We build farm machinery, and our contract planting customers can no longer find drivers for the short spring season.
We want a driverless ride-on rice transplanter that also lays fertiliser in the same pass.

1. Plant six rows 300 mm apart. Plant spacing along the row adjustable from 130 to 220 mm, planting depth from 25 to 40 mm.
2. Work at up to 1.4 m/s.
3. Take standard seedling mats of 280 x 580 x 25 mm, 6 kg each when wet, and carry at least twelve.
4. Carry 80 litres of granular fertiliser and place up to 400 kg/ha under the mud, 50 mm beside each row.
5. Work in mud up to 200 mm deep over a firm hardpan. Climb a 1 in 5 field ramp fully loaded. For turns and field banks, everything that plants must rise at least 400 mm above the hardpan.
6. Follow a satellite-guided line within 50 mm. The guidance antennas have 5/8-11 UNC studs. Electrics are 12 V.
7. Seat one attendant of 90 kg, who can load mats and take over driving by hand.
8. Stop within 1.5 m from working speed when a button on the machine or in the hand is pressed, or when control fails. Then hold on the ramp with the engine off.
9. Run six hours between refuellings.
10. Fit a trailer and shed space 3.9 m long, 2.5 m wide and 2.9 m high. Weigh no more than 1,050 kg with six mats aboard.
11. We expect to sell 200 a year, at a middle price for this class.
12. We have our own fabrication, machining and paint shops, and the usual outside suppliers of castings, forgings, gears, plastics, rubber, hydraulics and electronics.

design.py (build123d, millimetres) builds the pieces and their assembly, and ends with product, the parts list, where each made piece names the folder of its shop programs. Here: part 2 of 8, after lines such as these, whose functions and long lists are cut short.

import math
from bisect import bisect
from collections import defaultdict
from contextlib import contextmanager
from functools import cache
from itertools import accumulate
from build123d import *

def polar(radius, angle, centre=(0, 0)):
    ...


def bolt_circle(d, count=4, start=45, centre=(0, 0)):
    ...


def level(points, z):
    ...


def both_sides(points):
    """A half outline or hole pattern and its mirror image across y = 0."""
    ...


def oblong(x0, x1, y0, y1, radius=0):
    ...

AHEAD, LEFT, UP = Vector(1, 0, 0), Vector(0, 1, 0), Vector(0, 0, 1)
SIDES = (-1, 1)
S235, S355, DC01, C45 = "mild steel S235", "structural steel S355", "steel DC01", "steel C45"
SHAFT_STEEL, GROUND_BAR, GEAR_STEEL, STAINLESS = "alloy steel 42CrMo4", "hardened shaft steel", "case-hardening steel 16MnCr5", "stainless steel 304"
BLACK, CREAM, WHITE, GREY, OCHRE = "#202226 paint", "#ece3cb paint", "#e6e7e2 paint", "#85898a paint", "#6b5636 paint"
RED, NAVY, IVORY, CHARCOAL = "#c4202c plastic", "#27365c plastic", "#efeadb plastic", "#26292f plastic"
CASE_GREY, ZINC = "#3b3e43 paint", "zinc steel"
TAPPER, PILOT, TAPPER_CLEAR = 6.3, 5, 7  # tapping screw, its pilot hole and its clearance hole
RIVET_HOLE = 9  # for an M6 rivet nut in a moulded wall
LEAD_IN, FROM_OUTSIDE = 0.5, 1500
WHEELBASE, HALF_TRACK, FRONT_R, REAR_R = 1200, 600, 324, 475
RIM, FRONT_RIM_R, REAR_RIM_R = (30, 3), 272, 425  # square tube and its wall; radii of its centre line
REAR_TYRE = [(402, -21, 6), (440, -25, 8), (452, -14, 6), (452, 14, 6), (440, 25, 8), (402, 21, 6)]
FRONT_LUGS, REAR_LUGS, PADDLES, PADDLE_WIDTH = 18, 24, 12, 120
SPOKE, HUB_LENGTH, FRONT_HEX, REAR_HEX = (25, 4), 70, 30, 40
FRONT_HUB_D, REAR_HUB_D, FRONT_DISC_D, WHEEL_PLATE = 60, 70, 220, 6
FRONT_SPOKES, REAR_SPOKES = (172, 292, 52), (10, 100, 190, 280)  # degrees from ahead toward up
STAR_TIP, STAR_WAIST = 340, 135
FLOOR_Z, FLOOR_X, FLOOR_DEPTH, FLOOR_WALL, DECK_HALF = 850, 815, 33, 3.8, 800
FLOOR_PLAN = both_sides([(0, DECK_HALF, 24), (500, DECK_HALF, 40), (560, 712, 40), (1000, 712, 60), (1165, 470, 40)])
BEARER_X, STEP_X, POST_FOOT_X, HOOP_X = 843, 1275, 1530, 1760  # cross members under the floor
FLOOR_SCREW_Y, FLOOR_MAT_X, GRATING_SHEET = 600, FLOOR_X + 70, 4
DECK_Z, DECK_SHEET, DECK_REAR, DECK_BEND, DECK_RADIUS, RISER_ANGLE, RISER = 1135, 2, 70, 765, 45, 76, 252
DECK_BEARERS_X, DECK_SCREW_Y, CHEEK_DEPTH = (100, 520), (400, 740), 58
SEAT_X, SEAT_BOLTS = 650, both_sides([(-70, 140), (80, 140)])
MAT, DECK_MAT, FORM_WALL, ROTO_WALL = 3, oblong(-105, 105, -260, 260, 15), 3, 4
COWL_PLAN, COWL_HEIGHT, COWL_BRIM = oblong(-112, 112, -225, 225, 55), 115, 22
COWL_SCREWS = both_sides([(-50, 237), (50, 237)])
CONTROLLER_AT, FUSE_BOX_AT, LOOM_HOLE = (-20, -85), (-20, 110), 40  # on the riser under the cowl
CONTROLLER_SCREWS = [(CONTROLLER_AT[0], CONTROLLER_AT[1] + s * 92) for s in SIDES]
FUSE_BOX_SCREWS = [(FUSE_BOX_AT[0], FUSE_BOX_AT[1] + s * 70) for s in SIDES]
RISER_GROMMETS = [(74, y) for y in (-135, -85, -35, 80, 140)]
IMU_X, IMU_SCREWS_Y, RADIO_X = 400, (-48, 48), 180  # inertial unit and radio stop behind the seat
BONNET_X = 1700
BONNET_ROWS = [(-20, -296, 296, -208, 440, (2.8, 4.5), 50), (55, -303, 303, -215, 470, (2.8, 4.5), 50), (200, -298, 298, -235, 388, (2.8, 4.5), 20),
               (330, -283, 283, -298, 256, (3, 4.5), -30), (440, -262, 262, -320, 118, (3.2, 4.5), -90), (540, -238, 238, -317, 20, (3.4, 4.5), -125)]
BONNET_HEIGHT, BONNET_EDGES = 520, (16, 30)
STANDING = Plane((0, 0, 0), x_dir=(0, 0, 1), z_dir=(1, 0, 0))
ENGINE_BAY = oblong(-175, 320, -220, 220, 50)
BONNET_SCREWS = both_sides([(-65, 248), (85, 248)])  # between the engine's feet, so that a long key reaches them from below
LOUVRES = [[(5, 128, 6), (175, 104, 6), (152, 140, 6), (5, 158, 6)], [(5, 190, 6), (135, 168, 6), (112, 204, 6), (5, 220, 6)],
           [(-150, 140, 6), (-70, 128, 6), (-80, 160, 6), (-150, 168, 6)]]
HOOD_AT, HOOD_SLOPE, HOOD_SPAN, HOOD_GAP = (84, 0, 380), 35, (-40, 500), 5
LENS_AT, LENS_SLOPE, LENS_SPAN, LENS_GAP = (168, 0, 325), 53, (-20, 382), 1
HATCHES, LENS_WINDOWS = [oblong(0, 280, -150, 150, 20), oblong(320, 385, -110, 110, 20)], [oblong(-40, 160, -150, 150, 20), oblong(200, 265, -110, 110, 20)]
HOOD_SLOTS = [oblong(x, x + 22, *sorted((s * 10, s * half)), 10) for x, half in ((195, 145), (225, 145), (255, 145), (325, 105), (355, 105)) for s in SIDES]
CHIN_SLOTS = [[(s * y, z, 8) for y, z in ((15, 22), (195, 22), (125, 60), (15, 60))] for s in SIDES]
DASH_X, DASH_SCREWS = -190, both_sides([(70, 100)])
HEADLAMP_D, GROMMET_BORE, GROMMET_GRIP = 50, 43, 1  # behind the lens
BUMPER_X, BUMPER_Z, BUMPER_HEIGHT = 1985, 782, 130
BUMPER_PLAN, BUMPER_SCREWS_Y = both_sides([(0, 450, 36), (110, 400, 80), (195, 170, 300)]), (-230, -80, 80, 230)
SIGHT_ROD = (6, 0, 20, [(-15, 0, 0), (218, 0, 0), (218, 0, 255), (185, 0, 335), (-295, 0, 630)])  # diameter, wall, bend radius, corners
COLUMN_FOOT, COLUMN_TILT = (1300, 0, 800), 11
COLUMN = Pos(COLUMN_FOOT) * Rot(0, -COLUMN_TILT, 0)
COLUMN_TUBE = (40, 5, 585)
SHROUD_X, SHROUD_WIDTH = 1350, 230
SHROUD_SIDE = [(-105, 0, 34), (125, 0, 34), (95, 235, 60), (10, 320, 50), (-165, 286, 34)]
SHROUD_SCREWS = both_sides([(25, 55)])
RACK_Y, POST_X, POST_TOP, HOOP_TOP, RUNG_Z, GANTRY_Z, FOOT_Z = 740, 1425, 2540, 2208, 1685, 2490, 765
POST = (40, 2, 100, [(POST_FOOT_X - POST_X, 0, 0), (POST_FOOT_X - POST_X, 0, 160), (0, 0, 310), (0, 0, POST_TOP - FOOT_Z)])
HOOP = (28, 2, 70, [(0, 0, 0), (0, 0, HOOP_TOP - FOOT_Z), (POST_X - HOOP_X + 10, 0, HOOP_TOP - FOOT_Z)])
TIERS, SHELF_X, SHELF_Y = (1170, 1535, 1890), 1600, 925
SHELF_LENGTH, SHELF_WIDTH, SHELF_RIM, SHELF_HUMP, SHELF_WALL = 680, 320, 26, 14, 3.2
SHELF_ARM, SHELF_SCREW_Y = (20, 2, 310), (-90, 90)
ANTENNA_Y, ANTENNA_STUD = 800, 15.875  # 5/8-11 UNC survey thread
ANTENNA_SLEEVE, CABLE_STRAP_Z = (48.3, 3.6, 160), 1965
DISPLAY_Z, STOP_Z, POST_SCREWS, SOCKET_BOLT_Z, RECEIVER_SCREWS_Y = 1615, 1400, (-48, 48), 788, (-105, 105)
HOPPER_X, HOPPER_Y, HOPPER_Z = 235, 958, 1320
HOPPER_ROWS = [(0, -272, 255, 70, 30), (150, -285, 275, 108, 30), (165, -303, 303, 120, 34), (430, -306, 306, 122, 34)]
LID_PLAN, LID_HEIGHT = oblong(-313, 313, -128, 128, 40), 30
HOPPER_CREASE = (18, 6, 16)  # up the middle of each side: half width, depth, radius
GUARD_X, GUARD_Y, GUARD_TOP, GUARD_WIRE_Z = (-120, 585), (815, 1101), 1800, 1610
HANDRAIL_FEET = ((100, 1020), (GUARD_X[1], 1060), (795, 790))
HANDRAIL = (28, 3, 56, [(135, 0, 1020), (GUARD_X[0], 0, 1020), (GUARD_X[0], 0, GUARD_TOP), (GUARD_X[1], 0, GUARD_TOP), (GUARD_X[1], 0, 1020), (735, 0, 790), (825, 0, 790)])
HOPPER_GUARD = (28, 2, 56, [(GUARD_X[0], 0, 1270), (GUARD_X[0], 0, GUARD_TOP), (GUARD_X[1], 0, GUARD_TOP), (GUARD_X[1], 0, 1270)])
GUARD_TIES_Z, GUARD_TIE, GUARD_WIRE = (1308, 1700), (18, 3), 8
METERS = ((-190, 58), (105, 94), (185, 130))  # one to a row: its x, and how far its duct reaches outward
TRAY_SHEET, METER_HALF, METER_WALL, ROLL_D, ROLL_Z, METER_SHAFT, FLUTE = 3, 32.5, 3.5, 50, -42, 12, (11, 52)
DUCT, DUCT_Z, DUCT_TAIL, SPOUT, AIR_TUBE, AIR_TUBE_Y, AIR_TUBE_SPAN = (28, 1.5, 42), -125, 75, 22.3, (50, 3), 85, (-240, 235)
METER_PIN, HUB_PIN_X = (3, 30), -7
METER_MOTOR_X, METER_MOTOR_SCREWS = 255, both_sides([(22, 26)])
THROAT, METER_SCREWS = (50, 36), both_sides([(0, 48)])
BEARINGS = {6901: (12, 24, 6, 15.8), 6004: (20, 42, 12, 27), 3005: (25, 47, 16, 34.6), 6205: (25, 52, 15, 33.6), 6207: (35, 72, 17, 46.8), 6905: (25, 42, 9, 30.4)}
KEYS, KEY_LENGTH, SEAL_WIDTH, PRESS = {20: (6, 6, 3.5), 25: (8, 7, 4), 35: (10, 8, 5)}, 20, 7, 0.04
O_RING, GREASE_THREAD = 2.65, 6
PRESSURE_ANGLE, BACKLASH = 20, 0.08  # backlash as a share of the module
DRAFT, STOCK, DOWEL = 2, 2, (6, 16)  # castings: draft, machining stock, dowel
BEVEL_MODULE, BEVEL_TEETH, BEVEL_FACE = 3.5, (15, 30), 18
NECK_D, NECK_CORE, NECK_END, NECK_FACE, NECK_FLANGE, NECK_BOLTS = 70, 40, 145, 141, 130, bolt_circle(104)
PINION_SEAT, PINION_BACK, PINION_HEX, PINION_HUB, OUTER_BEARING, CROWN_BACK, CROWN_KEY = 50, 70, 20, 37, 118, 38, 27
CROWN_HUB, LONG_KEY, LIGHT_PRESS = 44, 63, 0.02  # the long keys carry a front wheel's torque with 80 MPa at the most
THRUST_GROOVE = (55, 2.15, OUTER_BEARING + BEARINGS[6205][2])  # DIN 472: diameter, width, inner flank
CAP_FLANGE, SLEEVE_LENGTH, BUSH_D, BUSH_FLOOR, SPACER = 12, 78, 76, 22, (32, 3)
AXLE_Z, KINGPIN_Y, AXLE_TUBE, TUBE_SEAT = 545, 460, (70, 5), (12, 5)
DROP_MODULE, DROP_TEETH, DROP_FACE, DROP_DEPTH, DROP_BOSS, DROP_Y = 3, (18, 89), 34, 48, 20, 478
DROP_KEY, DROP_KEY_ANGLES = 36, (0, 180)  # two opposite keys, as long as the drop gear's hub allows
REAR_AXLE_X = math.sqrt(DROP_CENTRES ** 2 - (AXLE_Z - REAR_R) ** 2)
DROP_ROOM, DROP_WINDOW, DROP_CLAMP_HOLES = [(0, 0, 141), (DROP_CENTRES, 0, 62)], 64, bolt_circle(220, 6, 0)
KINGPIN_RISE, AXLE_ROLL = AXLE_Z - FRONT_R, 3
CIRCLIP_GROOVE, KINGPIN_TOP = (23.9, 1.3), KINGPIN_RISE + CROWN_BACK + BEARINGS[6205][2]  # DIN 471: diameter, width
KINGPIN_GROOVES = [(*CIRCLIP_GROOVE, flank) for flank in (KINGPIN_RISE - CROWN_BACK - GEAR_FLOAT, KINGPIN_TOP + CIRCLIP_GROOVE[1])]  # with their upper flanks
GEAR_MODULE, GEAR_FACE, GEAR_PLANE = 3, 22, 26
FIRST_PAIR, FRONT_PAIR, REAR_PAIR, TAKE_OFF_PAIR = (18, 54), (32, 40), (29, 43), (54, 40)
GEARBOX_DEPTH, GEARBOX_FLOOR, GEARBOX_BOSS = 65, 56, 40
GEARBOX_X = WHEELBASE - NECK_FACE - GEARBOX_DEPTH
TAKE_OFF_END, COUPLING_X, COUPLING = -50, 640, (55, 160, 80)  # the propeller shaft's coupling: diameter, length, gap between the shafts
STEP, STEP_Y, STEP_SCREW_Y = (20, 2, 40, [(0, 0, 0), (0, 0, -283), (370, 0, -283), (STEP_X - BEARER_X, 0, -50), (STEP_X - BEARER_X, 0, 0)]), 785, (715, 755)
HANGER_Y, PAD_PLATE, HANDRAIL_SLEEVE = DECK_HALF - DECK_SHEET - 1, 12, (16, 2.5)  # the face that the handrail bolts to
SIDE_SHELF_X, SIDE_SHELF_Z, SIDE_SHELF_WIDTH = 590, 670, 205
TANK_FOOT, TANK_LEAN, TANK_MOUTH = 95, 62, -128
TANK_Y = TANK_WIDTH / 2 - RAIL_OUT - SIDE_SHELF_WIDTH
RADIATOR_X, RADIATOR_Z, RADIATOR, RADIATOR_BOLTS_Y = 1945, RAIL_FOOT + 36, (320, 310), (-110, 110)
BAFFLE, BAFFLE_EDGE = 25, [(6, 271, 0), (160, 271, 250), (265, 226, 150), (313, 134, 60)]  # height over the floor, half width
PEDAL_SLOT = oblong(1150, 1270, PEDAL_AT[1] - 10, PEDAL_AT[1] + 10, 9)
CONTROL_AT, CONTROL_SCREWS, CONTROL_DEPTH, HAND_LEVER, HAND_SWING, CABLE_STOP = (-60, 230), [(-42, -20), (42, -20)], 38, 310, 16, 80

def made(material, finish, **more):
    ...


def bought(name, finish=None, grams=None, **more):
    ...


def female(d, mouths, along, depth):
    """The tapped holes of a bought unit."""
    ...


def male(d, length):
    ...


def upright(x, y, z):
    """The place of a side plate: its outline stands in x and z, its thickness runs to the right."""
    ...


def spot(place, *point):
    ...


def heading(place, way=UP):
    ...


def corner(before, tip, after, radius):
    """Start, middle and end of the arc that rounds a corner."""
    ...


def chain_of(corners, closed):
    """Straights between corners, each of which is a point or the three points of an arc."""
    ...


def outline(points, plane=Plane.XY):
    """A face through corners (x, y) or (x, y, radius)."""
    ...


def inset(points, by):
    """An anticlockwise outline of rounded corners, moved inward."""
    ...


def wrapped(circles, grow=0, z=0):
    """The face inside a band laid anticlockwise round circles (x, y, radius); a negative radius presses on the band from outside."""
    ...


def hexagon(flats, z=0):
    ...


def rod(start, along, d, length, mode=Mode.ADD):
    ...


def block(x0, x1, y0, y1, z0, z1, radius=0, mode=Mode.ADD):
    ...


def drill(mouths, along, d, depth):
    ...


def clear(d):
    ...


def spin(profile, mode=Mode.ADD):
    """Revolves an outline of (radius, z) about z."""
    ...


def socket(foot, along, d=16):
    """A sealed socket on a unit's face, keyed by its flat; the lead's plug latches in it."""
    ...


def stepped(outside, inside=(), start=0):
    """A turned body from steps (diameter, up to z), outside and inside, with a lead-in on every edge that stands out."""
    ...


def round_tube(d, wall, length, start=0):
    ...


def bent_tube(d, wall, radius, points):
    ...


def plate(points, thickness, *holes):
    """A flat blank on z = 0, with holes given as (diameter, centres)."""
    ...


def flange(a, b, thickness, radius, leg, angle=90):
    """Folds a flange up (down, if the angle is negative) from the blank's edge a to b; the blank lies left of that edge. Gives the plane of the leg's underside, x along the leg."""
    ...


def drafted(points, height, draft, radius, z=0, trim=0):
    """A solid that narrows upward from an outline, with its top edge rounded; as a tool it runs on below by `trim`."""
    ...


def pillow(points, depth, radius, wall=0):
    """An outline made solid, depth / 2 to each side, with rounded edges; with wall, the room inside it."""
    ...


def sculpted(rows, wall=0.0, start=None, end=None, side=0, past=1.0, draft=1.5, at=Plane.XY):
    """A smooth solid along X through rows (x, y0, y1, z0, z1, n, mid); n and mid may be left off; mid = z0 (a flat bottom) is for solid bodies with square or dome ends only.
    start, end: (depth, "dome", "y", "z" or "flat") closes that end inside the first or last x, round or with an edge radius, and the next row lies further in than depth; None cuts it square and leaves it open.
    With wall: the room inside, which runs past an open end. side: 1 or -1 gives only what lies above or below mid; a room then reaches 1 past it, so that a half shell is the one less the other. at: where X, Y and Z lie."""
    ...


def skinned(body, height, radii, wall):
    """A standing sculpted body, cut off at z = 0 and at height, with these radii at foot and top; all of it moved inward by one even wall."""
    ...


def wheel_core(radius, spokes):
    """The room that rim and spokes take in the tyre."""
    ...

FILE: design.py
@made("rubber NR", "#3d3427 rubber")
def make_rear_tyre():
    lug = [(444, -15, 2), (REAR_R, -7, 3), (REAR_R, 7, 3), (444, 15, 2)]
    paddle = [(404, -22, 3), (462, 6, 3), (456, 19, 3), (398, -9, 3)]
    with BuildPart() as tyre:
        spin(REAR_TYRE)
        extrude([Rot(0, 0, k * 360 / REAR_LUGS) * outline(lug) for k in range(REAR_LUGS)], 18, both=True)
        extrude([Rot(0, 0, (k + 0.75) * 360 / PADDLES) * outline(paddle) for k in range(PADDLES)], PADDLE_WIDTH / 2, both=True)
        add(wheel_core(REAR_RIM_R, REAR_SPOKES), mode=Mode.SUBTRACT)
    return tyre.part


def hub(d, flats):
    with BuildPart() as boss:
        stepped([(d, HUB_LENGTH / 2)], start=-HUB_LENGTH / 2)
        extrude(hexagon(flats + 0.1), HUB_LENGTH, both=True, mode=Mode.SUBTRACT)
    return boss.part


@made(S355, BLACK)
def make_front_hub():
    return hub(FRONT_HUB_D, FRONT_HEX)


@made(S355, OCHRE)
def make_rear_hub():
    return hub(REAR_HUB_D, REAR_HEX)


@made(S355, BLACK)
def make_front_wheel_disc():
    with BuildPart() as disc:
        round_tube(FRONT_DISC_D, (FRONT_DISC_D - FRONT_HUB_D - 0.2) / 2, WHEEL_PLATE)
    return disc.part


@made(S355, OCHRE)
def make_rear_wheel_star():
    star = [p for a in REAR_SPOKES for p in ((*polar(STAR_TIP, a - 2.5), 5), (*polar(STAR_TIP, a + 2.5), 5), (*polar(STAR_WAIST, a + 45), 260))]
    with BuildPart() as web:
        plate(star, WHEEL_PLATE, (REAR_HUB_D + 0.2, [(0, 0)]))
    return web.part


@made(S235, BLACK)
def make_hub_end_plate():
    with BuildPart() as washer:
        round_tube(50, 18.5, 5)
    return washer.part


# ---------------------------------------------------------------- Decks and covers

def grating_slots(side):
    return [oblong(90 + 58 * k, 124 + 58 * k, *sorted((side * 630, side * 760)), 10) for k in range(6)]


def floor_cutouts():
    """Openings for engine, column, loom, speed cable and pedal, and the drains under the step gratings."""
    bay = [(x + BONNET_X - FLOOR_X, y, r) for x, y, r in ENGINE_BAY]
    column = oblong(COLUMN_FOOT[0] - FLOOR_X - 62, COLUMN_FOOT[0] - FLOOR_X + 52, -56, 56, 40)
    loom, speed_cable = oblong(355, 395, -165, -125, 15), oblong(515, 565, -144, -120, 10)
    return [bay, column, loom, speed_cable, [(x - FLOOR_X, y, r) for x, y, r in PEDAL_SLOT], *grating_slots(-1), *grating_slots(1)]


def floor_notches():
    return [oblong(x - FLOOR_X - 22, x - FLOOR_X + 22, *sorted((s * 696, s * RACK_Y)), 6) for x in (POST_FOOT_X, HOOP_X) for s in SIDES]


def floor_form(wall=0, trim=0):
    return drafted(inset(FLOOR_PLAN, wall), FLOOR_DEPTH - wall, 5, 12 if wall else 15, trim=trim)


@made("ASA", IVORY)
def make_floor():
    fixings = [(x - FLOOR_X, s * FLOOR_SCREW_Y) for x in (STEP_X, POST_FOOT_X, HOOP_X) for s in SIDES]
    fixings += [(x + BONNET_X - FLOOR_X, y) for x, y in BONNET_SCREWS] + [(x + SHROUD_X - FLOOR_X, y) for x, y in SHROUD_SCREWS]
    with BuildPart() as floor:
        add(floor_form())
        add(floor_form(FLOOR_WALL), mode=Mode.SUBTRACT)
        extrude([outline(points) for points in floor_cutouts() + floor_notches()], FLOOR_DEPTH, mode=Mode.SUBTRACT)
        drill(level(fixings, FLOOR_DEPTH), -UP, TAPPER_CLEAR, FLOOR_WALL)
        drill(level(both_sides([(x - FLOOR_X, y) for x in (BEARER_X, STEP_X) for y in STEP_SCREW_Y]), FLOOR_DEPTH), -UP, clear(8), FLOOR_WALL)
    return floor.part


@made("rubber EPDM", "#b8222c rubber")
def make_floor_mat():
    with BuildPart() as mat:
        plate(both_sides([(0, 580, 15), (570, 580, 40), (570, 180, 15), (290, 180, 30)]), MAT)
        extrude(outline([(x - FLOOR_MAT_X, y, r) for x, y, r in PEDAL_SLOT]), MAT, mode=Mode.SUBTRACT)
    return mat.part


@made(S355, CREAM)
def make_step_grating():
    """It spans the joists and carries whoever boards; the right one lies upside down."""
    with BuildPart() as grating:
        plate(oblong(BEARER_X - FLOOR_X - 14, STEP_X - FLOOR_X + 14, 614, 776, 10), GRATING_SHEET, (clear(8), [(x - FLOOR_X, y) for x in (BEARER_X, STEP_X) for y in STEP_SCREW_Y]))
        extrude([outline(points) for points in grating_slots(1)], GRATING_SHEET, mode=Mode.SUBTRACT)
    return grating.part


@made("rubber EPDM", "#b8222c rubber")
def make_deck_mat():
    with BuildPart() as mat:
        plate(DECK_MAT, MAT)
    return mat.part


@made(S355, CREAM)
def make_rear_deck():
    half = DECK_HALF - DECK_SHEET
    with BuildPart() as deck:
        plate(oblong(DECK_REAR - DECK_BEND, 0, -half, half), DECK_SHEET,
              (TAPPER_CLEAR, both_sides([(x - DECK_BEND, y) for x in DECK_BEARERS_X for y in DECK_SCREW_Y])),
              (clear(8), [(x + SEAT_X - DECK_BEND, y) for x, y in SEAT_BOLTS]),
              (PILOT, [(x - DECK_BEND, y) for x in (IMU_X, RADIO_X) for y in IMU_SCREWS_Y]), (LOOM_HOLE, [(IMU_X - DECK_BEND - 110, 0)]),
              (80, [(SIDE_SHELF_X + TANK_MOUTH - DECK_BEND, TANK_Y)]))  # the filler cap stands through the deck
        riser = flange((0, -half), (0, half), DECK_SHEET, DECK_RADIUS, RISER, -RISER_ANGLE)
        for d, points in ((PILOT, COWL_SCREWS + CONTROLLER_SCREWS + FUSE_BOX_SCREWS), (LOOM_HOLE, RISER_GROMMETS)):
            drill([riser.from_local_coords((x + RISER / 2, y, 0)) for x, y in points], riser.z_dir, d, DECK_SHEET)
    return deck.part


@made(DC01, CREAM)
def make_deck_cheek():
    radius, drop = DECK_RADIUS + DECK_SHEET, DECK_Z - FLOOR_Z - 1
    knee = radius * math.tan(math.radians(RISER_ANGLE / 2))
    run = 1 / math.tan(math.radians(RISER_ANGLE))
    with BuildPart() as cheek:
        plate([(70 + DECK_REAR - DECK_BEND, 0), (70 + DECK_REAR - DECK_BEND, -CHEEK_DEPTH, 5), (knee + CHEEK_DEPTH * run - 48, -CHEEK_DEPTH, 25),
               (knee + drop * run - 48, -drop), (knee + drop * run, -drop), (knee, 0, radius)], DECK_SHEET)
    return cheek.part


def cowl_form(wall=0):
    """The outside of the seat cowl on its brim; with wall, the tool that it is drawn over."""
    with BuildPart() as form:
        add(drafted(inset(COWL_PLAN, wall * 0.85), COWL_HEIGHT, 10, 28 - wall, FORM_WALL - wall))
        block(-200, 200, -320, 320, -20, FORM_WALL - wall)
        fillet(form.faces().filter_by(Plane.XY).sort_by(Axis.Z)[1].inner_wires()[0].edges(), 3 + wall)
    return form.part


@made("ASA", "#aab0b6 plastic")
def make_seat_cowl():
    with BuildPart() as cowl:
        add(cowl_form())
        add(cowl_form(FORM_WALL), mode=Mode.SUBTRACT)
        block(-120, 120, COWL_PLAN[0][1] - COWL_BRIM, COWL_PLAN[2][1] + COWL_BRIM, -1, 2 * COWL_HEIGHT, mode=Mode.INTERSECT)
        drill(level(COWL_SCREWS, 0), UP, TAPPER_CLEAR, FORM_WALL)
    return cowl.part


@bought("tractor pan seat, vinyl on foam, with slide rails", "#1f2d4d plastic", 9000, threads=female(8, level(SEAT_BOLTS, 0), UP, 20))
def make_seat():
    cushion = [(-150, -215, 215, 42, 190, 4), (-50, -230, 230, 42, 185, 4), (70, -232, 232, 42, 145, 4), (225, -205, 205, 48, 108, 3.5)]
    back = [(50, -222, 222, -160, -10, 4), (190, -226, 226, -168, -42, 4), (320, -212, 212, -176, -70, 3.5), (445, -175, 175, -182, -112, 3)]
    with BuildPart() as seat:
        add(sculpted(cushion, start=(20, "flat"), end=(24, "flat"), draft=0))
        add(sculpted(back, start=(20, "flat"), end=(28, "flat"), draft=0, at=STANDING))
        for side in SIDES:
            block(-110, 110, side * 140 - 18, side * 140 + 18, 0, 70, 4)
        drill(level(SEAT_BOLTS, 0), UP, 8, 20)
    return seat.part


@cache
def bonnet_form(wall=0):
    """The bonnet's outside; a positive wall gives the room in it, a negative one a skin over it."""
    return skinned(sculpted(BONNET_ROWS, draft=0, at=STANDING), BONNET_HEIGHT, BONNET_EDGES, wall)


def panel_place(origin, slope):
    return Pos(origin) * Rot(0, slope, 0)


def panel_form(origin, slope, span, gap, trim=0):
    """What stands above a slanted plane of the bonnet's shape, grown by gap, in that plane's coordinates."""
    with BuildPart() as form:
        add(bonnet_form(-gap).moved(panel_place(origin, slope).inverse()))
        extrude(outline([(span[0] - 5 * trim, -trim), (span[1] + 5 * trim, -trim), (span[1] + trim, 300), (span[0] - trim, 300)], Plane.XZ), 400, both=True, mode=Mode.INTERSECT)
    return form.part


@cache
def skin_point(origin, slope, x, y, gap):
    """Where the bonnet's shape, grown by gap, lies over (x, y) of a slanted plane, and which way it faces there."""
    place = panel_place(origin, slope)
    start = spot(place, x, y, 300)
    point, normal = min(bonnet_form(-gap).find_intersection_points(Axis(start, -heading(place))), key=lambda hit: (hit[0] - start).length)
    return point, normal * math.copysign(1, normal.dot(heading(place)))


def hood_fixings():
    return [skin_point(HOOD_AT, HOOD_SLOPE, x, y, HOOD_GAP + FORM_WALL) for x, y in both_sides([(40, 178), (300, 90)])]


def lens_fixings():
    return [skin_point(LENS_AT, LENS_SLOPE, x, y, LENS_GAP + FORM_WALL) for x, y in both_sides([(345, 130)])]


def headlamp_seat():
    return skin_point(LENS_AT, LENS_SLOPE, 315, 0, 0)


def pierce(fixings, d, place=Location()):
    """Holes square to the skin, in the coordinates of place."""
    for point, normal in fixings:
        drill([spot(place.inverse(), *(point + normal * 3))], -heading(place.inverse(), normal), d, 22)


def bonnet_mouth():
    """It passes over the engine, and over the foam round the radiator."""
    x = RADIATOR_X - BONNET_X
    return [ENGINE_BAY, oblong(x - BAFFLE, x + BAFFLE, -259, 259, 10)]


@made("HDPE", IVORY)
def make_bonnet():
    with BuildPart() as bonnet:
        add(bonnet_form())
        add(bonnet_form(ROTO_WALL), mode=Mode.SUBTRACT)
        for points in bonnet_mouth():
            extrude(outline(points), ROTO_WALL + 1, both=True, mode=Mode.SUBTRACT)
        extrude([outline(points, Plane.XZ) for points in LOUVRES], 400, both=True, mode=Mode.SUBTRACT)
        extrude([outline(points, Plane.YZ) for points in CHIN_SLOTS], 500, mode=Mode.SUBTRACT)
        extrude([outline(points, Plane(panel_place(HOOD_AT, HOOD_SLOPE)).offset(-20)) for points in HATCHES], 150, mode=Mode.SUBTRACT)
        drill(level(BONNET_SCREWS, -1) + level(about((DASH_X, 0), DASH_SCREWS), BONNET_HEIGHT - ROTO_WALL - 1), UP, RIVET_HOLE, ROTO_WALL + 2)
        pierce(hood_fixings() + lens_fixings(), RIVET_HOLE)
        pierce([headlamp_seat()], HEADLAMP_D)
    return bonnet.part


def panel(origin, slope, span, gap, fixings, openings):
    with BuildPart() as skin:
        add(panel_form(origin, slope, span, gap + FORM_WALL))
        add(bonnet_form(-gap).moved(panel_place(origin, slope).inverse()), mode=Mode.SUBTRACT)
        extrude([outline(points) for points in openings], 150, mode=Mode.SUBTRACT)
        pierce(fixings, TAPPER_CLEAR, panel_place(origin, slope))
    return skin.part


@made("ASA", RED)
def make_hood():
    return panel(HOOD_AT, HOOD_SLOPE, HOOD_SPAN, HOOD_GAP, hood_fixings(), HOOD_SLOTS)


@made("PC", "#27497c plastic")
def make_lamp_lens():
    return panel(LENS_AT, LENS_SLOPE, LENS_SPAN, LENS_GAP, lens_fixings() + hood_fixings()[1:3], LENS_WINDOWS)


@bought("knurled thumb screw DIN 653 M6 x 20", "stainless steel", 22, material="steel", threads=male(6, 20))
def make_thumb_screw():
    with BuildPart() as screw:
        stepped([(6, 0), (24, 5)], start=-20)
    return screw.part


@bought("instrument panel 12 V, CAN: fuel gauge, hour meter and warning lamps", "#2d3a5a plastic", 650)
def make_instrument_panel():
    with BuildPart() as dash:
        add(drafted(oblong(-90, 90, -125, 125, 30), 8, 5, 4))
        add(drafted(oblong(-82, 50, -95, 95, 55), 40, 30, 24))
        socket((-74, 0, 19), -AHEAD)
        drill(level(DASH_SCREWS, 0), UP, TAPPER_CLEAR, 8)
    return dash.part


@bought("self-adhesive rubber buffer 14 x 6.5 x 5", "black rubber", 1, material="rubber EPDM")
def make_hood_buffer():
    return ring(14, 6.5, HOOD_GAP)


@bought("self-adhesive rubber washer 14 x 6.5 x 1", "black rubber", 0.2, material="rubber EPDM")
def make_lens_washer():
    return ring(14, 6.5, LENS_GAP)


@bought("ribbed grommet for a 50 mm hole, bore 43", "black rubber", 7, material="rubber NBR")
def make_ribbed_grommet():
    with BuildPart() as grommet:
        stepped([(HEADLAMP_D + 0.8, 0)], [(GROMMET_BORE, 0)], -12)
    return grommet.part


@bought("LED headlamp 12 V 10 W, grommet mounted, 44 mm", "clear", 120)
def make_headlamp():
    with BuildPart() as lamp:
        stepped([(30, -32), (GROMMET_BORE + GROMMET_GRIP, -1)], start=-45)
        socket((0, 0, -45), -UP)
    return lamp.part


def bumper_form(wall=0):
    return pillow(BUMPER_PLAN, BUMPER_HEIGHT, 28, wall)


@made("HDPE", "#e4e6e0 plastic")
def make_bumper():
    with BuildPart() as bumper:
        add(bumper_form())
        add(bumper_form(ROTO_WALL), mode=Mode.SUBTRACT)
        drill([(0, y, 0) for y in BUMPER_SCREWS_Y], AHEAD, RIVET_HOLE, ROTO_WALL)
        drill([(0, 0, 0)], AHEAD, SIGHT_ROD[0] + 0.5, 200)
    return bumper.part


@made(S235, WHITE)
def make_sight_rod():
    with BuildPart() as sight:
        bent_tube(*SIGHT_ROD)
    return sight.part


def shroud_form(wall=0):
    return pillow(SHROUD_SIDE, SHROUD_WIDTH, 30, wall)


def shroud_place():
    return upright(SHROUD_X, 0, FLOOR_Z)


@made("HDPE", CHARCOAL)
def make_column_shroud():
    column = shroud_place().inverse() * COLUMN
    with BuildPart() as shroud:
        add(shroud_form())
        add(shroud_form(ROTO_WALL), mode=Mode.SUBTRACT)
        drill([column.position], heading(column), COLUMN_TUBE[0] + 4, 450)
        drill([(x, 0, y) for x, y in SHROUD_SCREWS], LEFT, RIVET_HOLE, ROTO_WALL)
        drill(level(about(CONTROL_AT, CONTROL_SCREWS), SHROUD_WIDTH / 2), -UP, RIVET_HOLE, ROTO_WALL)
    return shroud.part


# ---------------------------------------------------------------- Racks and gantry

def rack_post(side):
    with BuildPart() as post:
        bent_tube(*POST)
        drill([(0, 0, HOOP_TOP - FOOT_Z)], AHEAD, HOOP[0], POST[0])
        drill([(0, 0, RUNG_Z - FOOT_Z)], AHEAD, SHELF_ARM[0], POST[0])
        drill([(0, 0, GANTRY_Z - FOOT_Z)], LEFT * -side, HOOP[0], POST[0])
        drill([(0, 0, z - SHELF_ARM[0] / 2 - FOOT_Z) for z in TIERS], LEFT * side, SHELF_ARM[0], POST[0])
        drill([(POST_FOOT_X - POST_X - POST[0], 0, SOCKET_BOLT_Z - FOOT_Z)], AHEAD, clear(8), 2 * POST[0])
        drill([(0, 0, z + dz - FOOT_Z) for z in (DISPLAY_Z, STOP_Z) for dz in POST_SCREWS], -AHEAD, PILOT, POST[0])
    return post.part


@made(S235, WHITE)
def make_right_rack_post():
    return rack_post(-1)


@made(S235, WHITE)
def make_left_rack_post():
    return rack_post(1)


def rack_hoop(side):
    with BuildPart() as hoop:
        bent_tube(*HOOP)
        drill([(0, 0, RUNG_Z - FOOT_Z)], -AHEAD, SHELF_ARM[0], HOOP[0])
        drill([(0, 0, z - SHELF_ARM[0] / 2 - FOOT_Z) for z in TIERS], LEFT * side, SHELF_ARM[0], HOOP[0])
        drill([(-HOOP[0], 0, SOCKET_BOLT_Z - FOOT_Z)], AHEAD, clear(8), 2 * HOOP[0])
    return hoop.part


@made(S235, WHITE)
def make_right_rack_hoop():
    return rack_hoop(-1)


@made(S235, WHITE)
def make_left_rack_hoop():
    return rack_hoop(1)


@made(S235, WHITE)
def make_rack_rung():
    with BuildPart() as rung:
        round_tube(*SHELF_ARM[:2], HOOP_X - POST_X - 20, start=14)
    return rung.part


@made(S235, WHITE)
def make_shelf_arm():
    with BuildPart() as arm:
        round_tube(*SHELF_ARM, start=6)
        drill([(0, 0, SHELF_Y - RACK_Y + y) for y in SHELF_SCREW_Y], AHEAD, PILOT, SHELF_ARM[0])
    return arm.part


@made(S235, WHITE)
def make_gantry_bar():
    with BuildPart() as bar:
        round_tube(*HOOP[:2], 2 * RACK_Y - 20, start=10 - RACK_Y)
        drill([(0, 0, y) for y in RECEIVER_SCREWS_Y], AHEAD, PILOT, HOOP[0])
    return bar.part


@made(S235, WHITE)
def make_antenna_sleeve():
    with BuildPart() as sleeve:
        round_tube(*ANTENNA_SLEEVE, start=-ANTENNA_SLEEVE[2])
        drill([(0, 0, GANTRY_Z - POST_TOP)], -AHEAD, HOOP[0], ANTENNA_SLEEVE[0])
    return sleeve.part


@bought("rubber cable strap 20 x 2", "black rubber", 8, material="rubber EPDM")
def make_cable_strap():
    with BuildPart() as strap:
        band([(0, 0, POST[0] / 2), (0, POST[0] / 2 + 4, 2.5)], 2, 20)
    return strap.part


@made(S235, WHITE)
def make_antenna_plate():
    with BuildPart() as seat:
        plate(oblong(-28, ANTENNA_Y - RACK_Y + 28, -28, 28, 20), 4, (17, [(ANTENNA_Y - RACK_Y, 0)]))
    return seat.part


def shelf_form(wall=0):
    """All that lies under the shelf's top face; with wall, under its lower face."""
    end, rim_z, top = SHELF_LENGTH / 2 + 40, FORM_WALL + SHELF_RIM, FORM_WALL + SHELF_RIM + SHELF_HUMP
    side = [(-end, -20, 0), (end, -20, 0), (end, rim_z, 0), (140, rim_z, 20), (105, top, 20), (-70, top, 20), (-105, rim_z, 20), (-end, rim_z, 0)]
    well = oblong(10 - SHELF_LENGTH / 2, SHELF_LENGTH / 2 - 10, 8 - SHELF_WIDTH / 2, SHELF_WIDTH / 2 - 8, 30)
    with BuildPart() as form:
        extrude(outline(inset(side, wall), Plane.XZ), SHELF_WIDTH / 2 + 40, both=True)
        add(drafted(inset(well, -wall), top + 1 - FORM_WALL + wall, 10, 5 + wall, -top - 1).rotate(Axis.X, 180), mode=Mode.SUBTRACT)
    return form.part


def shelf_tool():
    """The shelf is drawn over this, face down."""
    with BuildPart() as tool:
        block(-SHELF_LENGTH / 2 - 38, SHELF_LENGTH / 2 + 38, -SHELF_WIDTH / 2 - 38, SHELF_WIDTH / 2 + 38, 0, 70)
        add(shelf_form(), mode=Mode.SUBTRACT)
    return tool.part


def shelf_slots():
    return [oblong(x - 18, x + 18, *sorted((s * 20, s * 115)), 10) for x in (-260, -105, -35, 35, 105, 260) for s in SIDES]


@made("ASA", RED)
def make_shelf():
    with BuildPart() as shelf:
        add(shelf_form())
        block(-SHELF_LENGTH / 2, SHELF_LENGTH / 2, -SHELF_WIDTH / 2, SHELF_WIDTH / 2, 0, 100, mode=Mode.INTERSECT)
        add(shelf_form(SHELF_WALL), mode=Mode.SUBTRACT)
        extrude([outline(points) for points in shelf_slots()], FORM_WALL, mode=Mode.SUBTRACT)
        drill([(x - SHELF_X, y, 0) for x in (POST_X, HOOP_X) for y in SHELF_SCREW_Y], UP, TAPPER_CLEAR, FORM_WALL)
    return shelf.part


# ---------------------------------------------------------------- Hoppers and their guards

def hopper_form(wall=0):
    """The hopper's outside, or with wall the room in it."""
    rows, (width, depth, blend) = HOPPER_ROWS, HOPPER_CREASE
    sections = []
    for k, (z, rear, front, half, radius) in enumerate(rows):
        lift = wall * (1 if k == 0 else -1 if k == len(rows) - 1 else 0.5)
        plan = both_sides([(rear, half, radius), (-width, half, blend), (0, half - depth, blend), (width, half, blend), (front, half, radius)])
        sections.append(outline(inset(plan, wall), Plane.XY.offset(z + lift)))
    with BuildPart() as form:
        loft(sections, ruled=True)
        rims = form.edges().group_by(Axis.Z)
        fillet(rims[0] + rims[-1], 10 - wall)
    return form.part


def hopper_mouth():
    _, rear, front, half, _ = HOPPER_ROWS[-1]
    return oblong(rear + 22, front - 22, 22 - half, half - 22, 20)


def throats():
    return [oblong(x - THROAT[0] / 2, x + THROAT[0] / 2, -THROAT[1] / 2, THROAT[1] / 2, 8) for x, _ in METERS]


def meter_fixings():
    return [(x + dx, dy) for x, _ in METERS for dx, dy in METER_SCREWS]


@made("HDPE", NAVY)
def make_hopper():
    with BuildPart() as hopper:
        add(hopper_form())
        add(hopper_form(ROTO_WALL), mode=Mode.SUBTRACT)
        extrude(outline(hopper_mouth(), Plane.XY.offset(HOPPER_ROWS[-1][0])), -ROTO_WALL, mode=Mode.SUBTRACT)
        extrude([outline(points) for points in throats()], ROTO_WALL, mode=Mode.SUBTRACT)
        drill(level(meter_fixings(), 0), UP, RIVET_HOLE, ROTO_WALL)
    return hopper.part


def lid_form(wall=0, trim=0):
    return drafted(inset(LID_PLAN, wall), LID_HEIGHT - wall, 4, 12 - wall, trim=trim)


@made("ASA", "#2f4573 plastic")
def make_hopper_lid():
    with BuildPart() as lid:
        add(lid_form())
        add(lid_form(FORM_WALL), mode=Mode.SUBTRACT)
    return lid.part


def tie_holes():
    drill([(x, -20, z) for x in GUARD_X for z in GUARD_TIES_Z], LEFT, GUARD_TIE[0], 40)


@made(S355, WHITE)
def make_handrail():
    with BuildPart() as rail:
        bent_tube(*HANDRAIL)
        tie_holes()
        drill([(x, -20, z) for x, z in HANDRAIL_FEET], LEFT, HANDRAIL_SLEEVE[0], 40)
    return rail.part


@made(S235, WHITE)
def make_hopper_guard():
    with BuildPart() as guard:
        bent_tube(*HOPPER_GUARD)
        tie_holes()
        drill([(GUARD_X[0] - 20, 0, GUARD_WIRE_Z)], AHEAD, GUARD_WIRE, GUARD_X[1] - GUARD_X[0] + 40)
    return guard.part


@made(S235, WHITE)
def make_guard_tie():
    with BuildPart() as tie:
        round_tube(*GUARD_TIE, GUARD_Y[1] - GUARD_Y[0] + HANDRAIL[0], start=-HANDRAIL[0] / 2)
    return tie.part


@made(S235, WHITE)
def make_guard_wire():
    with BuildPart() as wire:
        rod((0, 0, -HANDRAIL[0] / 2), UP, GUARD_WIRE, GUARD_X[1] - GUARD_X[0] + HANDRAIL[0])
    return wire.part


@made(S235, WHITE)
def make_hopper_tray():
    x0, x1 = GUARD_X[0] - HOPPER_X, GUARD_X[1] - HOPPER_X
    with BuildPart() as tray:
        plate(both_sides([(x0 - 4, 95), (x0 + 25, 95), (x0 + 25, 110), (x1 - 25, 110), (x1 - 25, 95), (x1 + 4, 95)]), TRAY_SHEET, (TAPPER_CLEAR, meter_fixings()), (clear(5), about((METER_MOTOR_X, 0), METER_MOTOR_SCREWS)))
        extrude([outline(points) for points in throats()], TRAY_SHEET, mode=Mode.SUBTRACT)
        for side in SIDES:
            flange(*[(x, side * 110) for x in (x1 - 25, x0 + 25)[::side]], TRAY_SHEET, 4, 16, -90)
    return tray.part

def lozenge(x, y, radius, z):
    """A rounded oblong whose ends have draft from y = 0."""
    return outline([(-x, -y, radius), (x, -y, radius), (x + 0.02 * y, 0), (x, y, radius), (-x, y, radius), (-x - 0.02 * y, 0)], Plane.XY.offset(z))


def meter_chute(wall=0):
    """The way from the throat down to the spout; with wall, its outside."""
    x, y, neck, end = THROAT[0] / 2, THROAT[1] / 2, -98, DUCT_Z + 6
    rows = [(x, y, -0.1 * wall), (x - 0.5, y - 0.5, ROLL_Z), (x - 1, 11, ROLL_Z - 30), (9, 9, neck - wall)]
    with BuildPart() as chute:
        loft([lozenge(w + wall, d + wall, 8 + wall, z) for w, d, z in rows], ruled=True)
        spin([(0, end), (SPOUT / 2 if wall else 8, end), (SPOUT / 2 if wall else 8.4, neck), (0, neck)])
    return chute.part


def meter_chamber():
    with BuildPart() as chamber:
        revolve(outline([(-METER_HALF - 2, 0), (METER_HALF, 0), (METER_HALF, ROLL_D / 2 + 0.9), (METER_WALL - METER_HALF, ROLL_D / 2 + 0.25), (METER_WALL - METER_HALF, METER_SHAFT / 2 + 0.25),
                         (-METER_HALF - 2, METER_SHAFT / 2 + 0.15)], Plane.XY.offset(ROLL_Z)), Axis((0, 0, ROLL_Z), AHEAD))
    return chamber.part


@made("ASA", CHARCOAL)
def make_meter_housing():
    """Granules drop from the throat past the fluted roll, and through the spout into an air duct."""
    barrel = ROLL_D / 2 + 0.5 + METER_WALL
    with BuildPart() as housing:
        extrude(lozenge(METER_HALF - 1, 58, 10, 0), -5)
        extrude(outline([(-60, 1), (-60, 0.7 - METER_WALL), (0, -METER_WALL), (60, 0.7 - METER_WALL), (60, 1)], Plane.YZ), 40, both=True, mode=Mode.INTERSECT)
        add(meter_chute(METER_WALL))
        rod((METER_HALF, 0, ROLL_Z), -AHEAD, 2 * barrel, 2 * METER_HALF + 2)
        extrude(outline(both_sides([(-METER_HALF - 5, 35), (-METER_HALF, 35), (-METER_HALF - 0.7, 0)]), Plane.XY.offset(ROLL_Z)), barrel + 1, both=True, mode=Mode.SUBTRACT)
        add(meter_chamber(), mode=Mode.SUBTRACT)
        add(meter_chute(), mode=Mode.SUBTRACT)
        drill(level(METER_SCREWS, 0), -UP, TAPPER_CLEAR, 5)
    return housing.part


def duct_path(reach):
    return [(0, 12 - AIR_TUBE_Y, 0), (0, reach, 0), (-DUCT_TAIL, reach, 0)]


def duct(reach):
    """The hole through it takes the meter's spout above and a drain plug below."""
    with BuildPart() as tube:
        bent_tube(*DUCT, duct_path(reach))
        drill([(0, 0, -DUCT[0])], UP, SPOUT + 0.2, 2 * DUCT[0])
    return tube.part


@made(STAINLESS, CASE_GREY)
def make_short_duct():
    return duct(METERS[0][1])


@made(STAINLESS, CASE_GREY)
def make_middle_duct():
    return duct(METERS[1][1])


@made(STAINLESS, CASE_GREY)
def make_long_duct():
    return duct(METERS[2][1])


@bought("rubber bung 22.5", "black rubber", 5, material="rubber EPDM")
def make_drain_plug():
    with BuildPart() as plug:
        stepped([(SPOUT + 0.2, DUCT[0] / 2), (27, DUCT[0] / 2 + 4)], start=6)
    return plug.part


def flutes():
    return bolt_circle(ROLL_D - 7, 8, 22.5)


@made("acetal (POM)", "white plastic")
def make_metering_roll():
    with BuildPart() as roll:
        stepped([(ROLL_D, 28)], start=-28)
        drill([(0, 0, -28)], UP, METER_SHAFT - 0.03, 56)
        drill(level(flutes(), 28), -UP, *FLUTE)
        drill([(0, -ROLL_D, 0)], LEFT, METER_PIN[0], 2 * ROLL_D)
    return roll.part


@made(STAINLESS, "stainless steel")
def make_meter_shaft():
    with BuildPart() as shaft:
        rod((0, 0, METERS[0][0] - METER_HALF), UP, METER_SHAFT, METER_MOTOR_X + 20 - METERS[0][0] + METER_HALF)
        drill([(0, -METER_SHAFT, x) for x, _ in [*METERS, (METER_MOTOR_X + HUB_PIN_X, 0)]], LEFT, METER_PIN[0], 2 * METER_SHAFT)
    return shaft.part


@bought("spring pin ISO 8752 3 x 30, stainless", "stainless steel", 1, material=STAINLESS)
def make_meter_pin():
    with BuildPart() as pin:
        stepped([(METER_PIN[0], METER_PIN[1] / 2)], start=-METER_PIN[1] / 2)
    return pin.part


METER_MOTOR = "worm gear motor 12 V 30 W, 40 rpm, 5 N m, hollow shaft 12, with encoder"


@bought(METER_MOTOR, "#e8e6dc plastic", 900, threads=female(5, level(METER_MOTOR_SCREWS, 0), -UP, 12))
def make_meter_motor():
    with BuildPart() as motor:
        block(0, 45, -38, 38, -82, 0, 8)
        rod((22, 0, -80), -UP, 42, 60)
        socket((22, 0, -140), -UP)
        drill([(0, 0, ROLL_Z)], AHEAD, 20.1, 30)
        drill(level(METER_MOTOR_SCREWS, 0), -UP, 5, 12)
    return motor.part


@bought(METER_MOTOR, "steel", 47)
def make_meter_motor_hub():
    with BuildPart() as sleeve:
        stepped([(METER_PIN[1], -1), (20, 30)], [(METER_SHAFT + 0.04, 30)], 2 * HUB_PIN_X)
        drill([(0, -20, HUB_PIN_X)], LEFT, METER_PIN[0], 40)
    return sleeve.part


@made("PVC", "#b9bcb8 plastic")
def make_air_tube():
    with BuildPart() as tube:
        round_tube(*AIR_TUBE, AIR_TUBE_SPAN[1] - AIR_TUBE_SPAN[0], AIR_TUBE_SPAN[0])
        drill([(0, 0, x) for x, _ in METERS], AHEAD, DUCT[0] + 0.2, AIR_TUBE[0])
    return tube.part


@bought("ribbed tube plug 50", CHARCOAL, 12, material="LDPE")
def make_air_tube_plug():
    with BuildPart() as plug:
        stepped([(AIR_TUBE[0], 0), (AIR_TUBE[0] - 2 * AIR_TUBE[1], 16)], start=-4)
    return plug.part


@bought("in-line blower 12 V 60 W, socket 50 with band clip", "#e8e6dc plastic", 650)
def make_blower():
    with BuildPart() as blower:
        stepped([(58, 12), (84, 80), (66, 95)], [(AIR_TUBE[0], 0), (44, 95)], -25)
        socket((42, 0, 42), AHEAD)
    return blower.part


# ---------------------------------------------------------------- Bearings, seals, keys and dowels

def ring(outside, bore, width):
    with BuildPart() as plain:
        round_tube(outside, (outside - bore) / 2, width)
    return plain.part


def inner_ring(size, balls=0):
    """balls: how far the row of balls, drawn as a band, stands into the outer race."""
    bore, _, width, shoulder = BEARINGS[size]
    with BuildPart() as race:
        round_tube(shoulder, (shoulder - bore) / 2, width)
        if balls:
            round_tube(shoulder + 2 * balls, 2 * balls, 4, width / 2 - 2)
    return race.part


def outer_ring(size, balls=0):
    _, outside, width, shoulder = BEARINGS[size]
    with BuildPart() as race:
        round_tube(outside, (outside - shoulder) / 2 - 0.2, width)
        if balls:
            drill([(0, 0, width / 2 - 2.04)], UP, shoulder + 2 * balls + 0.2, 4.08)
    return race.part


@bought("BEARING 6901")
def make_inner_ring_6901():
    return inner_ring(6901)


@bought("BEARING 6901")
def make_outer_ring_6901():
    return outer_ring(6901)


@bought("BEARING 6004")
def make_inner_ring_6004():
    return inner_ring(6004)


@bought("BEARING 6004")
def make_outer_ring_6004():
    return outer_ring(6004)


@bought("full-complement cylindrical roller bearing SL18 3005, 25 x 47 x 16", "steel", 65, material="steel")
def make_inner_ring_3005():
    return inner_ring(3005, 1)


@bought("full-complement cylindrical roller bearing SL18 3005, 25 x 47 x 16", "steel", 55, material="steel")
def make_outer_ring_3005():
    return outer_ring(3005, 1)


@bought("BEARING 6205")
def make_inner_ring_6205():
    return inner_ring(6205)


@bought("BEARING 6205")
def make_outer_ring_6205():
    return outer_ring(6205)


@bought("ball bearing 6207-2RS", "steel", 90, material="steel")
def make_inner_ring_6207():
    return inner_ring(6207, 1)


@bought("ball bearing 6207-2RS", "steel", 200, material="steel")
def make_outer_ring_6207():
    return outer_ring(6207, 1)


@bought("ball bearing 6905-2RS", "steel", 14, material="steel")
def make_inner_ring_6905():
    return inner_ring(6905, 1)


@bought("ball bearing 6905-2RS", "steel", 28, material="steel")
def make_outer_ring_6905():
    return outer_ring(6905, 1)


def lip_seal(bore, outside):
    with BuildPart() as seal:  # drawn as fitted, without the lip's interference
        spin([(bore / 2, 3), (bore / 2, SEAL_WIDTH), (outside / 2, SEAL_WIDTH), (outside / 2, 0), (outside / 2 - 2, 0), (outside / 2 - 2, 5), (bore / 2 + 2, 5), (bore / 2 + 2, 3)])
    return seal.part


@bought("radial lip seal DIN 3760 AS 25 x 40 x 7, with mud lip", "black rubber", 10, material="rubber NBR")
def make_seal_25x40():
    return lip_seal(25, 40)


@bought("radial lip seal DIN 3760 25 x 52 x 7", "black rubber", 13, material="rubber NBR")
def make_seal_25x52():
    return lip_seal(25, 52)


@bought("radial lip seal DIN 3760 35 x 52 x 7", "black rubber", 13, material="rubber NBR")
def make_seal_35x52():
    return lip_seal(35, 52)


@bought("V-ring seal for a 73 to 78 mm shaft", "black rubber", 8, material="rubber NBR")
def make_swivel_seal():
    """Drawn free: the neck stretches it, and the sleeve's end presses its lip back."""
    bore, squeeze = NECK_D / 2 + STOCK - 0.7, 1.5
    with BuildPart() as seal:
        spin([(bore, -8), (bore + 6, -8), (bore + 6, -3.5), (bore + 3.5, -3.5), (bore + 6, squeeze), (bore + 3, squeeze), (bore, -3)])
    return seal.part


@bought("end cover seal 40 x 7", "black rubber", 10, material="rubber NBR")
def make_end_plug_40():
    return lip_seal(0, 40)


@bought("end cover seal 52 x 7", "black rubber", 13, material="rubber NBR")
def make_end_plug_52():
    return lip_seal(0, 52)


def key_outline(d, plane=Plane.XY, length=KEY_LENGTH):
    return plane * wrapped([(s * (length - KEYS[d][0]) / 2, 0, KEYS[d][0] / 2) for s in SIDES])


def parallel_key(d, length=KEY_LENGTH):
    with BuildPart() as key:
        extrude(key_outline(d, length=length), KEYS[d][1])
    return key.part


@bought("parallel key DIN 6885 A 6 x 6 x 20", "steel", 5, material="steel")
def make_key_6():
    return parallel_key(20)


@bought("parallel key DIN 6885 A 8 x 7 x 20", "steel", 8, material="steel")
def make_key_8():
    return parallel_key(25)


@bought("parallel key DIN 6885 A 8 x 7 x 63", "steel", 27, material="steel")
def make_long_key():
    return parallel_key(25, LONG_KEY)


@bought("parallel key DIN 6885 A 10 x 8 x 36", "steel", 21, material="steel")
def make_key_10():
    return parallel_key(35, DROP_KEY)


@bought("ISO2338 6x16")
def make_dowel():
    with BuildPart() as dowel:
        stepped([DOWEL])
    return dowel.part


def o_ring(bore, cord):
    with BuildPart() as seal:
        Torus((bore + cord) / 2, cord / 2)
    return seal.part


@bought("grease nipple DIN 71412 A M6", ZINC, 3, material="steel", threads=male(GREASE_THREAD, 5.5))
def make_grease_nipple():
    with BuildPart() as nipple:
        stepped([(GREASE_THREAD, 3), (4.5, 6), (6.5, 10)], [(2, 10)], -5.5)
        extrude(hexagon(7), 3)
        drill([(0, 0, 0)], UP, 2, 3)
    return nipple.part


# ---------------------------------------------------------------- Gears and shafts

def keyed_bore(d, z0, z1, tight=PRESS):
    """A bore along z with its DIN 6885 keyway toward +x."""
    drill([(0, 0, z0)], UP, d - tight, z1 - z0)
    block(0, keyway_reach(d), -KEYS[d][0] / 2, KEYS[d][0] / 2, z0, z1, mode=Mode.SUBTRACT)


def keyway_reach(d):
    return d / 2 + KEYS[d][1] - KEYS[d][2] + 0.3


def keyseats(*seats, angle=0):
    """Each as (shaft diameter, middle), or with the key's length after them; toward +x, or at an angle from there."""
    for d, z, *length in seats:
        extrude(Rot(0, 0, angle) * key_outline(d, Plane((d / 2 - KEYS[d][2], 0, z), UP, AHEAD), *length), KEYS[d][1], mode=Mode.SUBTRACT)


def grooves(sizes):
    """Grooves round z, each as (diameter, width, upper flank)."""
    for d, width, flank in sizes:
        spin(oblong(d / 2, d, flank - width, flank), Mode.SUBTRACT)


def half_tooth(module, teeth, radius, backlash=BACKLASH):
    """Half the angle that an involute tooth covers at this radius."""
    pitch, alpha = module * teeth / 2, math.radians(PRESSURE_ANGLE)
    there = math.acos(min(1, pitch * math.cos(alpha) / radius))
    return math.degrees((math.pi / 2 - backlash) / teeth + math.tan(alpha) - alpha - math.tan(there) + there)


def toothed(module, teeth, z=0, backlash=BACKLASH):
    """The outline of a spur gear, with a tooth on +x."""
    pitch = module * teeth / 2
    root, tip = pitch - 1.25 * module, pitch + module
    base = max(root, pitch * math.cos(math.radians(PRESSURE_ANGLE)))
    flank = [base, base + 0.4 * (tip - base), tip]
    corners = []
    for k in range(teeth):
        point = lambda radius, side, on=0: Vector(*polar(radius, 360 * (k + on) / teeth + side * half_tooth(module, teeth, radius, backlash)), z)
        gap = point(base, 1), point(root, 1), point(root, -1, 1), point(base, -1, 1)
        corners += [[point(r, -1) for r in flank], [point(r, 1) for r in flank[::-1]]]
        corners += [corner(*gap[n:n + 3], 0.53 * module) if base - root > 2.5 else (gap[n + 1],) for n in (0, 1)]  # the hob rounds a coarse pinion's roots
    return Face(chain_of(corners, True))


def spur_gear(module, teeth, face, bore, hub=None):
    """hub: its diameter and half its length."""
    rim, half = (module * (teeth + 2) + 4, face / 2), hub[1] if hub else face / 2
    with BuildPart() as gear:
        stepped([(hub[0], -face / 2), rim, hub] if hub else [rim], [(bore - PRESS, half)], -half)
        extrude(toothed(module, teeth), face, both=True, mode=Mode.INTERSECT)
        keyed_bore(bore, -half, half)
    return gear.part


@made(GEAR_STEEL, "blackened steel")
def make_gearbox_pinion():
    return spur_gear(GEAR_MODULE, FIRST_PAIR[0], GEAR_FACE, 25)


@made(GEAR_STEEL, "blackened steel")
def make_gearbox_wheel():
    return spur_gear(GEAR_MODULE, FIRST_PAIR[1], GEAR_FACE, 25)


@made(GEAR_STEEL, "blackened steel")
def make_front_drive_gear():
    return spur_gear(GEAR_MODULE, FRONT_PAIR[0], GEAR_FACE, 25)


@made(GEAR_STEEL, "blackened steel")
def make_output_gear():
    return spur_gear(GEAR_MODULE, FRONT_PAIR[1], GEAR_FACE, 25)


@made(GEAR_STEEL, "blackened steel")
def make_rear_drive_gear():
    return spur_gear(GEAR_MODULE, REAR_PAIR[0], GEAR_FACE, 25)


@made(GEAR_STEEL, "blackened steel")
def make_rear_output_gear():
    return spur_gear(GEAR_MODULE, REAR_PAIR[1], GEAR_FACE, 25)


@made(GEAR_STEEL, "blackened steel")
def make_drop_pinion():
    return spur_gear(DROP_MODULE, DROP_TEETH[0], DROP_FACE, 25)


@made(GEAR_STEEL, "blackened steel")
def make_drop_gear():
    with BuildPart() as gear:
        add(spur_gear(DROP_MODULE, DROP_TEETH[1], DROP_FACE, 35, (46, DROP_BOSS)))
        block(-keyway_reach(35), 0, -KEYS[35][0] / 2, KEYS[35][0] / 2, -DROP_BOSS, DROP_BOSS, mode=Mode.SUBTRACT)  # the opposite keyway
        drill(level(bolt_circle(160, 6, 30), -DROP_BOSS), UP, DROP_WINDOW, 2 * DROP_BOSS)
        drill(level(DROP_CLAMP_HOLES, -DROP_BOSS), UP, clear(6), 2 * DROP_BOSS)
    return gear.part


def bevel_teeth(teeth, mate, back):
    """A straight bevel gear with its apex at the origin and a tooth on +x; back: the rest of its outline, from the heel to the axis."""
    module, cone = BEVEL_MODULE, math.atan2(teeth, mate)
    virtual, toe = teeth / math.cos(cone), 1 - BEVEL_FACE / (module * math.hypot(teeth, mate) / 2)
    heel = lambda rise: (module * (teeth / 2 + rise * math.cos(cone)), module * (mate / 2 - rise * math.sin(cone)))
    flank = []
    for rise in (-1.4, -0.4, 0.3, 1):
        radius = module * (virtual / 2 + rise)
        flank.append((heel(rise)[0], half_tooth(module, virtual, radius) / math.cos(cone), heel(rise)[1]))
    tooth = [Vector(*polar(r, -a), z) for r, a, z in flank] + [Vector(*polar(r, a), z) for r, a, z in flank[::-1]]
    r, z = heel(-1.25)
    spin([(0, z * (toe - 0.01)), (r * (toe - 0.01), z * (toe - 0.01)), (r * 1.01, z * 1.01), *back])
    solid = Solid.make_loft([Wire.make_polygon([p * (share * module * math.hypot(teeth, mate) / 2 / p.dot(Vector(math.sin(cone), 0, math.cos(cone)))) for p in tooth]) for share in (toe, 1)], True)
    add([solid.rotate(Axis.Z, k * 360 / teeth) for k in range(teeth)])


@bought("straight bevel pinion, module 3.5, 15 teeth, hardened, with hexagon socket 20", "blackened steel", 290, material="steel")
def make_bevel_pinion():
    """It is solid under the toes of its teeth, and keeps 8.7 mm between their roots and the socket."""
    hub, shoulder = PINION_HUB / 2, BEARINGS[3005][3] / 2
    with BuildPart() as pinion:
        bevel_teeth(*BEVEL_TEETH, [(20, 58), (hub, 58), (hub, PINION_BACK - 1), (shoulder, PINION_BACK), (0, PINION_BACK)])
        extrude(hexagon(PINION_HEX - LIGHT_PRESS, PINION_SEAT - LEAD_IN), PINION_BACK, mode=Mode.SUBTRACT)
    return pinion.part


def crown_wheel(tight):
    """Its hub reaches from one of the case's bearings to the other."""
    with BuildPart() as gear:
        bevel_teeth(*BEVEL_TEETH[::-1], [(48, 35), (16.8, 36), (16.8, CROWN_BACK), (0, CROWN_BACK)])
        stepped([(BEARINGS[6205][3], 2 - CROWN_BACK), (CROWN_HUB, CROWN_KEY)], start=-CROWN_BACK)
        keyed_bore(25, -CROWN_BACK, CROWN_BACK, tight)
    return gear.part


@bought("straight bevel gear, module 3.5, 30 teeth, hardened, hub 76 long, bore 25 P7 with keyway", "blackened steel", 1270, material="steel")
def make_crown_gear():
    """Pressed on, it holds the wheel's shaft both ways between the two bearings."""
    return crown_wheel(LIGHT_PRESS)


@bought("straight bevel gear, module 3.5, 30 teeth, hardened, hub 76 long, bore 25 F8 with keyway", "blackened steel", 1270, material="steel")
def make_kingpin_gear():
    """It slides over its key from above, and lies between the kingpin's circlip and the cap's bearing."""
    return crown_wheel(-0.05)


@bought("straight bevel gear, module 3.5, 30 teeth, hardened, hub 76 long, bore 25 J7 with keyway", "blackened steel", 1270, material="steel")
def make_feed_crown_gear():
    """A push fit, since it goes a long way along the cross shaft."""
    return crown_wheel(0)


@bought("limited-slip bevel differential with crown gear, module 3.5, 30 teeth, side gears bored 25", "blackened steel", 2100, material="steel")
def make_differential():
    with BuildPart() as cage:
        bevel_teeth(*BEVEL_TEETH[::-1], [(48, 35), (16.8, 36), (16.8, CROWN_BACK), (0, CROWN_BACK)])
        stepped([(33.6, 2 - CROWN_BACK), (64, 25)], start=-CROWN_BACK)
        keyed_bore(25, -CROWN_BACK, CROWN_BACK)
    return cage.part


def pinion_blank(end):
    with BuildPart() as blank:
        stepped([(PINION_HEX + 4, PINION_BACK), (25, end)], start=PINION_SEAT)
    return blank.part


def pinion_shaft(end, *key):
    """A shaft that carries a bevel pinion on its hexagon, in a case's neck; z counts from the cone's apex."""
    with BuildPart() as shaft:
        add(pinion_blank(end))
        extrude(hexagon(2 * PINION_HEX) - hexagon(PINION_HEX), PINION_BACK, UP, mode=Mode.SUBTRACT)
        keyseats((25, *key))
    return shaft.part


@made(S355, "steel")
def make_bearing_spacer():
    return ring(SPACER[0], SPACER[0] - 2 * SPACER[1], OUTER_BEARING - PINION_BACK - BEARINGS[3005][2])


@bought("internal circlip DIN 472 52 x 2", "blackened steel", 8, material="spring steel", flexible=True)
def make_thrust_circlip():
    """It takes the pinion's thrust from the outer bearing."""
    radius = THRUST_GROOVE[0] / 2
    with BuildPart() as clip:
        round_tube(2 * radius, 4.5, 2)
        block(0, radius, -5, 5, 0, 2, mode=Mode.SUBTRACT)
        drill(level([polar(radius - 2.6, s * 17) for s in SIDES], 0), UP, 2, 2)
    return clip.part


def line_shaft(z0, z1, keys):
    """Ground bar of 25 h6 with keyseats; its sawn ends are broken by hand."""
    with BuildPart() as shaft:
        rod((0, 0, z0), UP, 25, z1 - z0)
        keyseats(*[(25, z) for z in keys])
    return shaft.part


@made(GROUND_BAR, "blackened steel")
def make_kingpin_shaft():
    """The lower circlip carries the gear; the upper one carries the knuckle when its wheel hangs free."""
    with BuildPart() as shaft:
        add(pinion_shaft(KINGPIN_TOP + 4, KINGPIN_RISE, LONG_KEY))
        grooves(KINGPIN_GROOVES)
    return shaft.part


@bought("DIN471 25")
def make_kingpin_circlip():
    radius = CIRCLIP_GROOVE[0] / 2
    with BuildPart() as clip:
        with BuildSketch():
            with Locations((-0.6, 0)):
                Circle(radius + 2.4)
            with Locations((radius + 2.2, -3.2), (radius + 2.2, 3.2)):
                Circle(2.1)
                Circle(1, mode=Mode.SUBTRACT)
            Circle(radius, mode=Mode.SUBTRACT)
            with Locations((radius, 0)):
                Rectangle(10, 2, mode=Mode.SUBTRACT)
        extrude(amount=1.2)
    return clip.part


@made(GROUND_BAR, "blackened steel")
def make_half_shaft():
    return pinion_shaft(KINGPIN_Y - 10, KINGPIN_Y - CROWN_KEY)


@made(GROUND_BAR, "blackened steel")
def make_input_shaft():
    key = NECK_FACE + GEARBOX_DEPTH - GEAR_PLANE
    return pinion_shaft(key + 14, key)


@made(GROUND_BAR, "blackened steel")
def make_propeller_shaft():
    end = COUPLING_X - COUPLING[2] / 2 - REAR_AXLE_X
    return pinion_shaft(end, end - 14)


@made(GROUND_BAR, "blackened steel")
def make_rear_output_shaft():
    start = COUPLING_X + COUPLING[2] / 2 - GEARBOX_X + GEAR_PLANE
    return line_shaft(start, 14, (start + 14, 0))
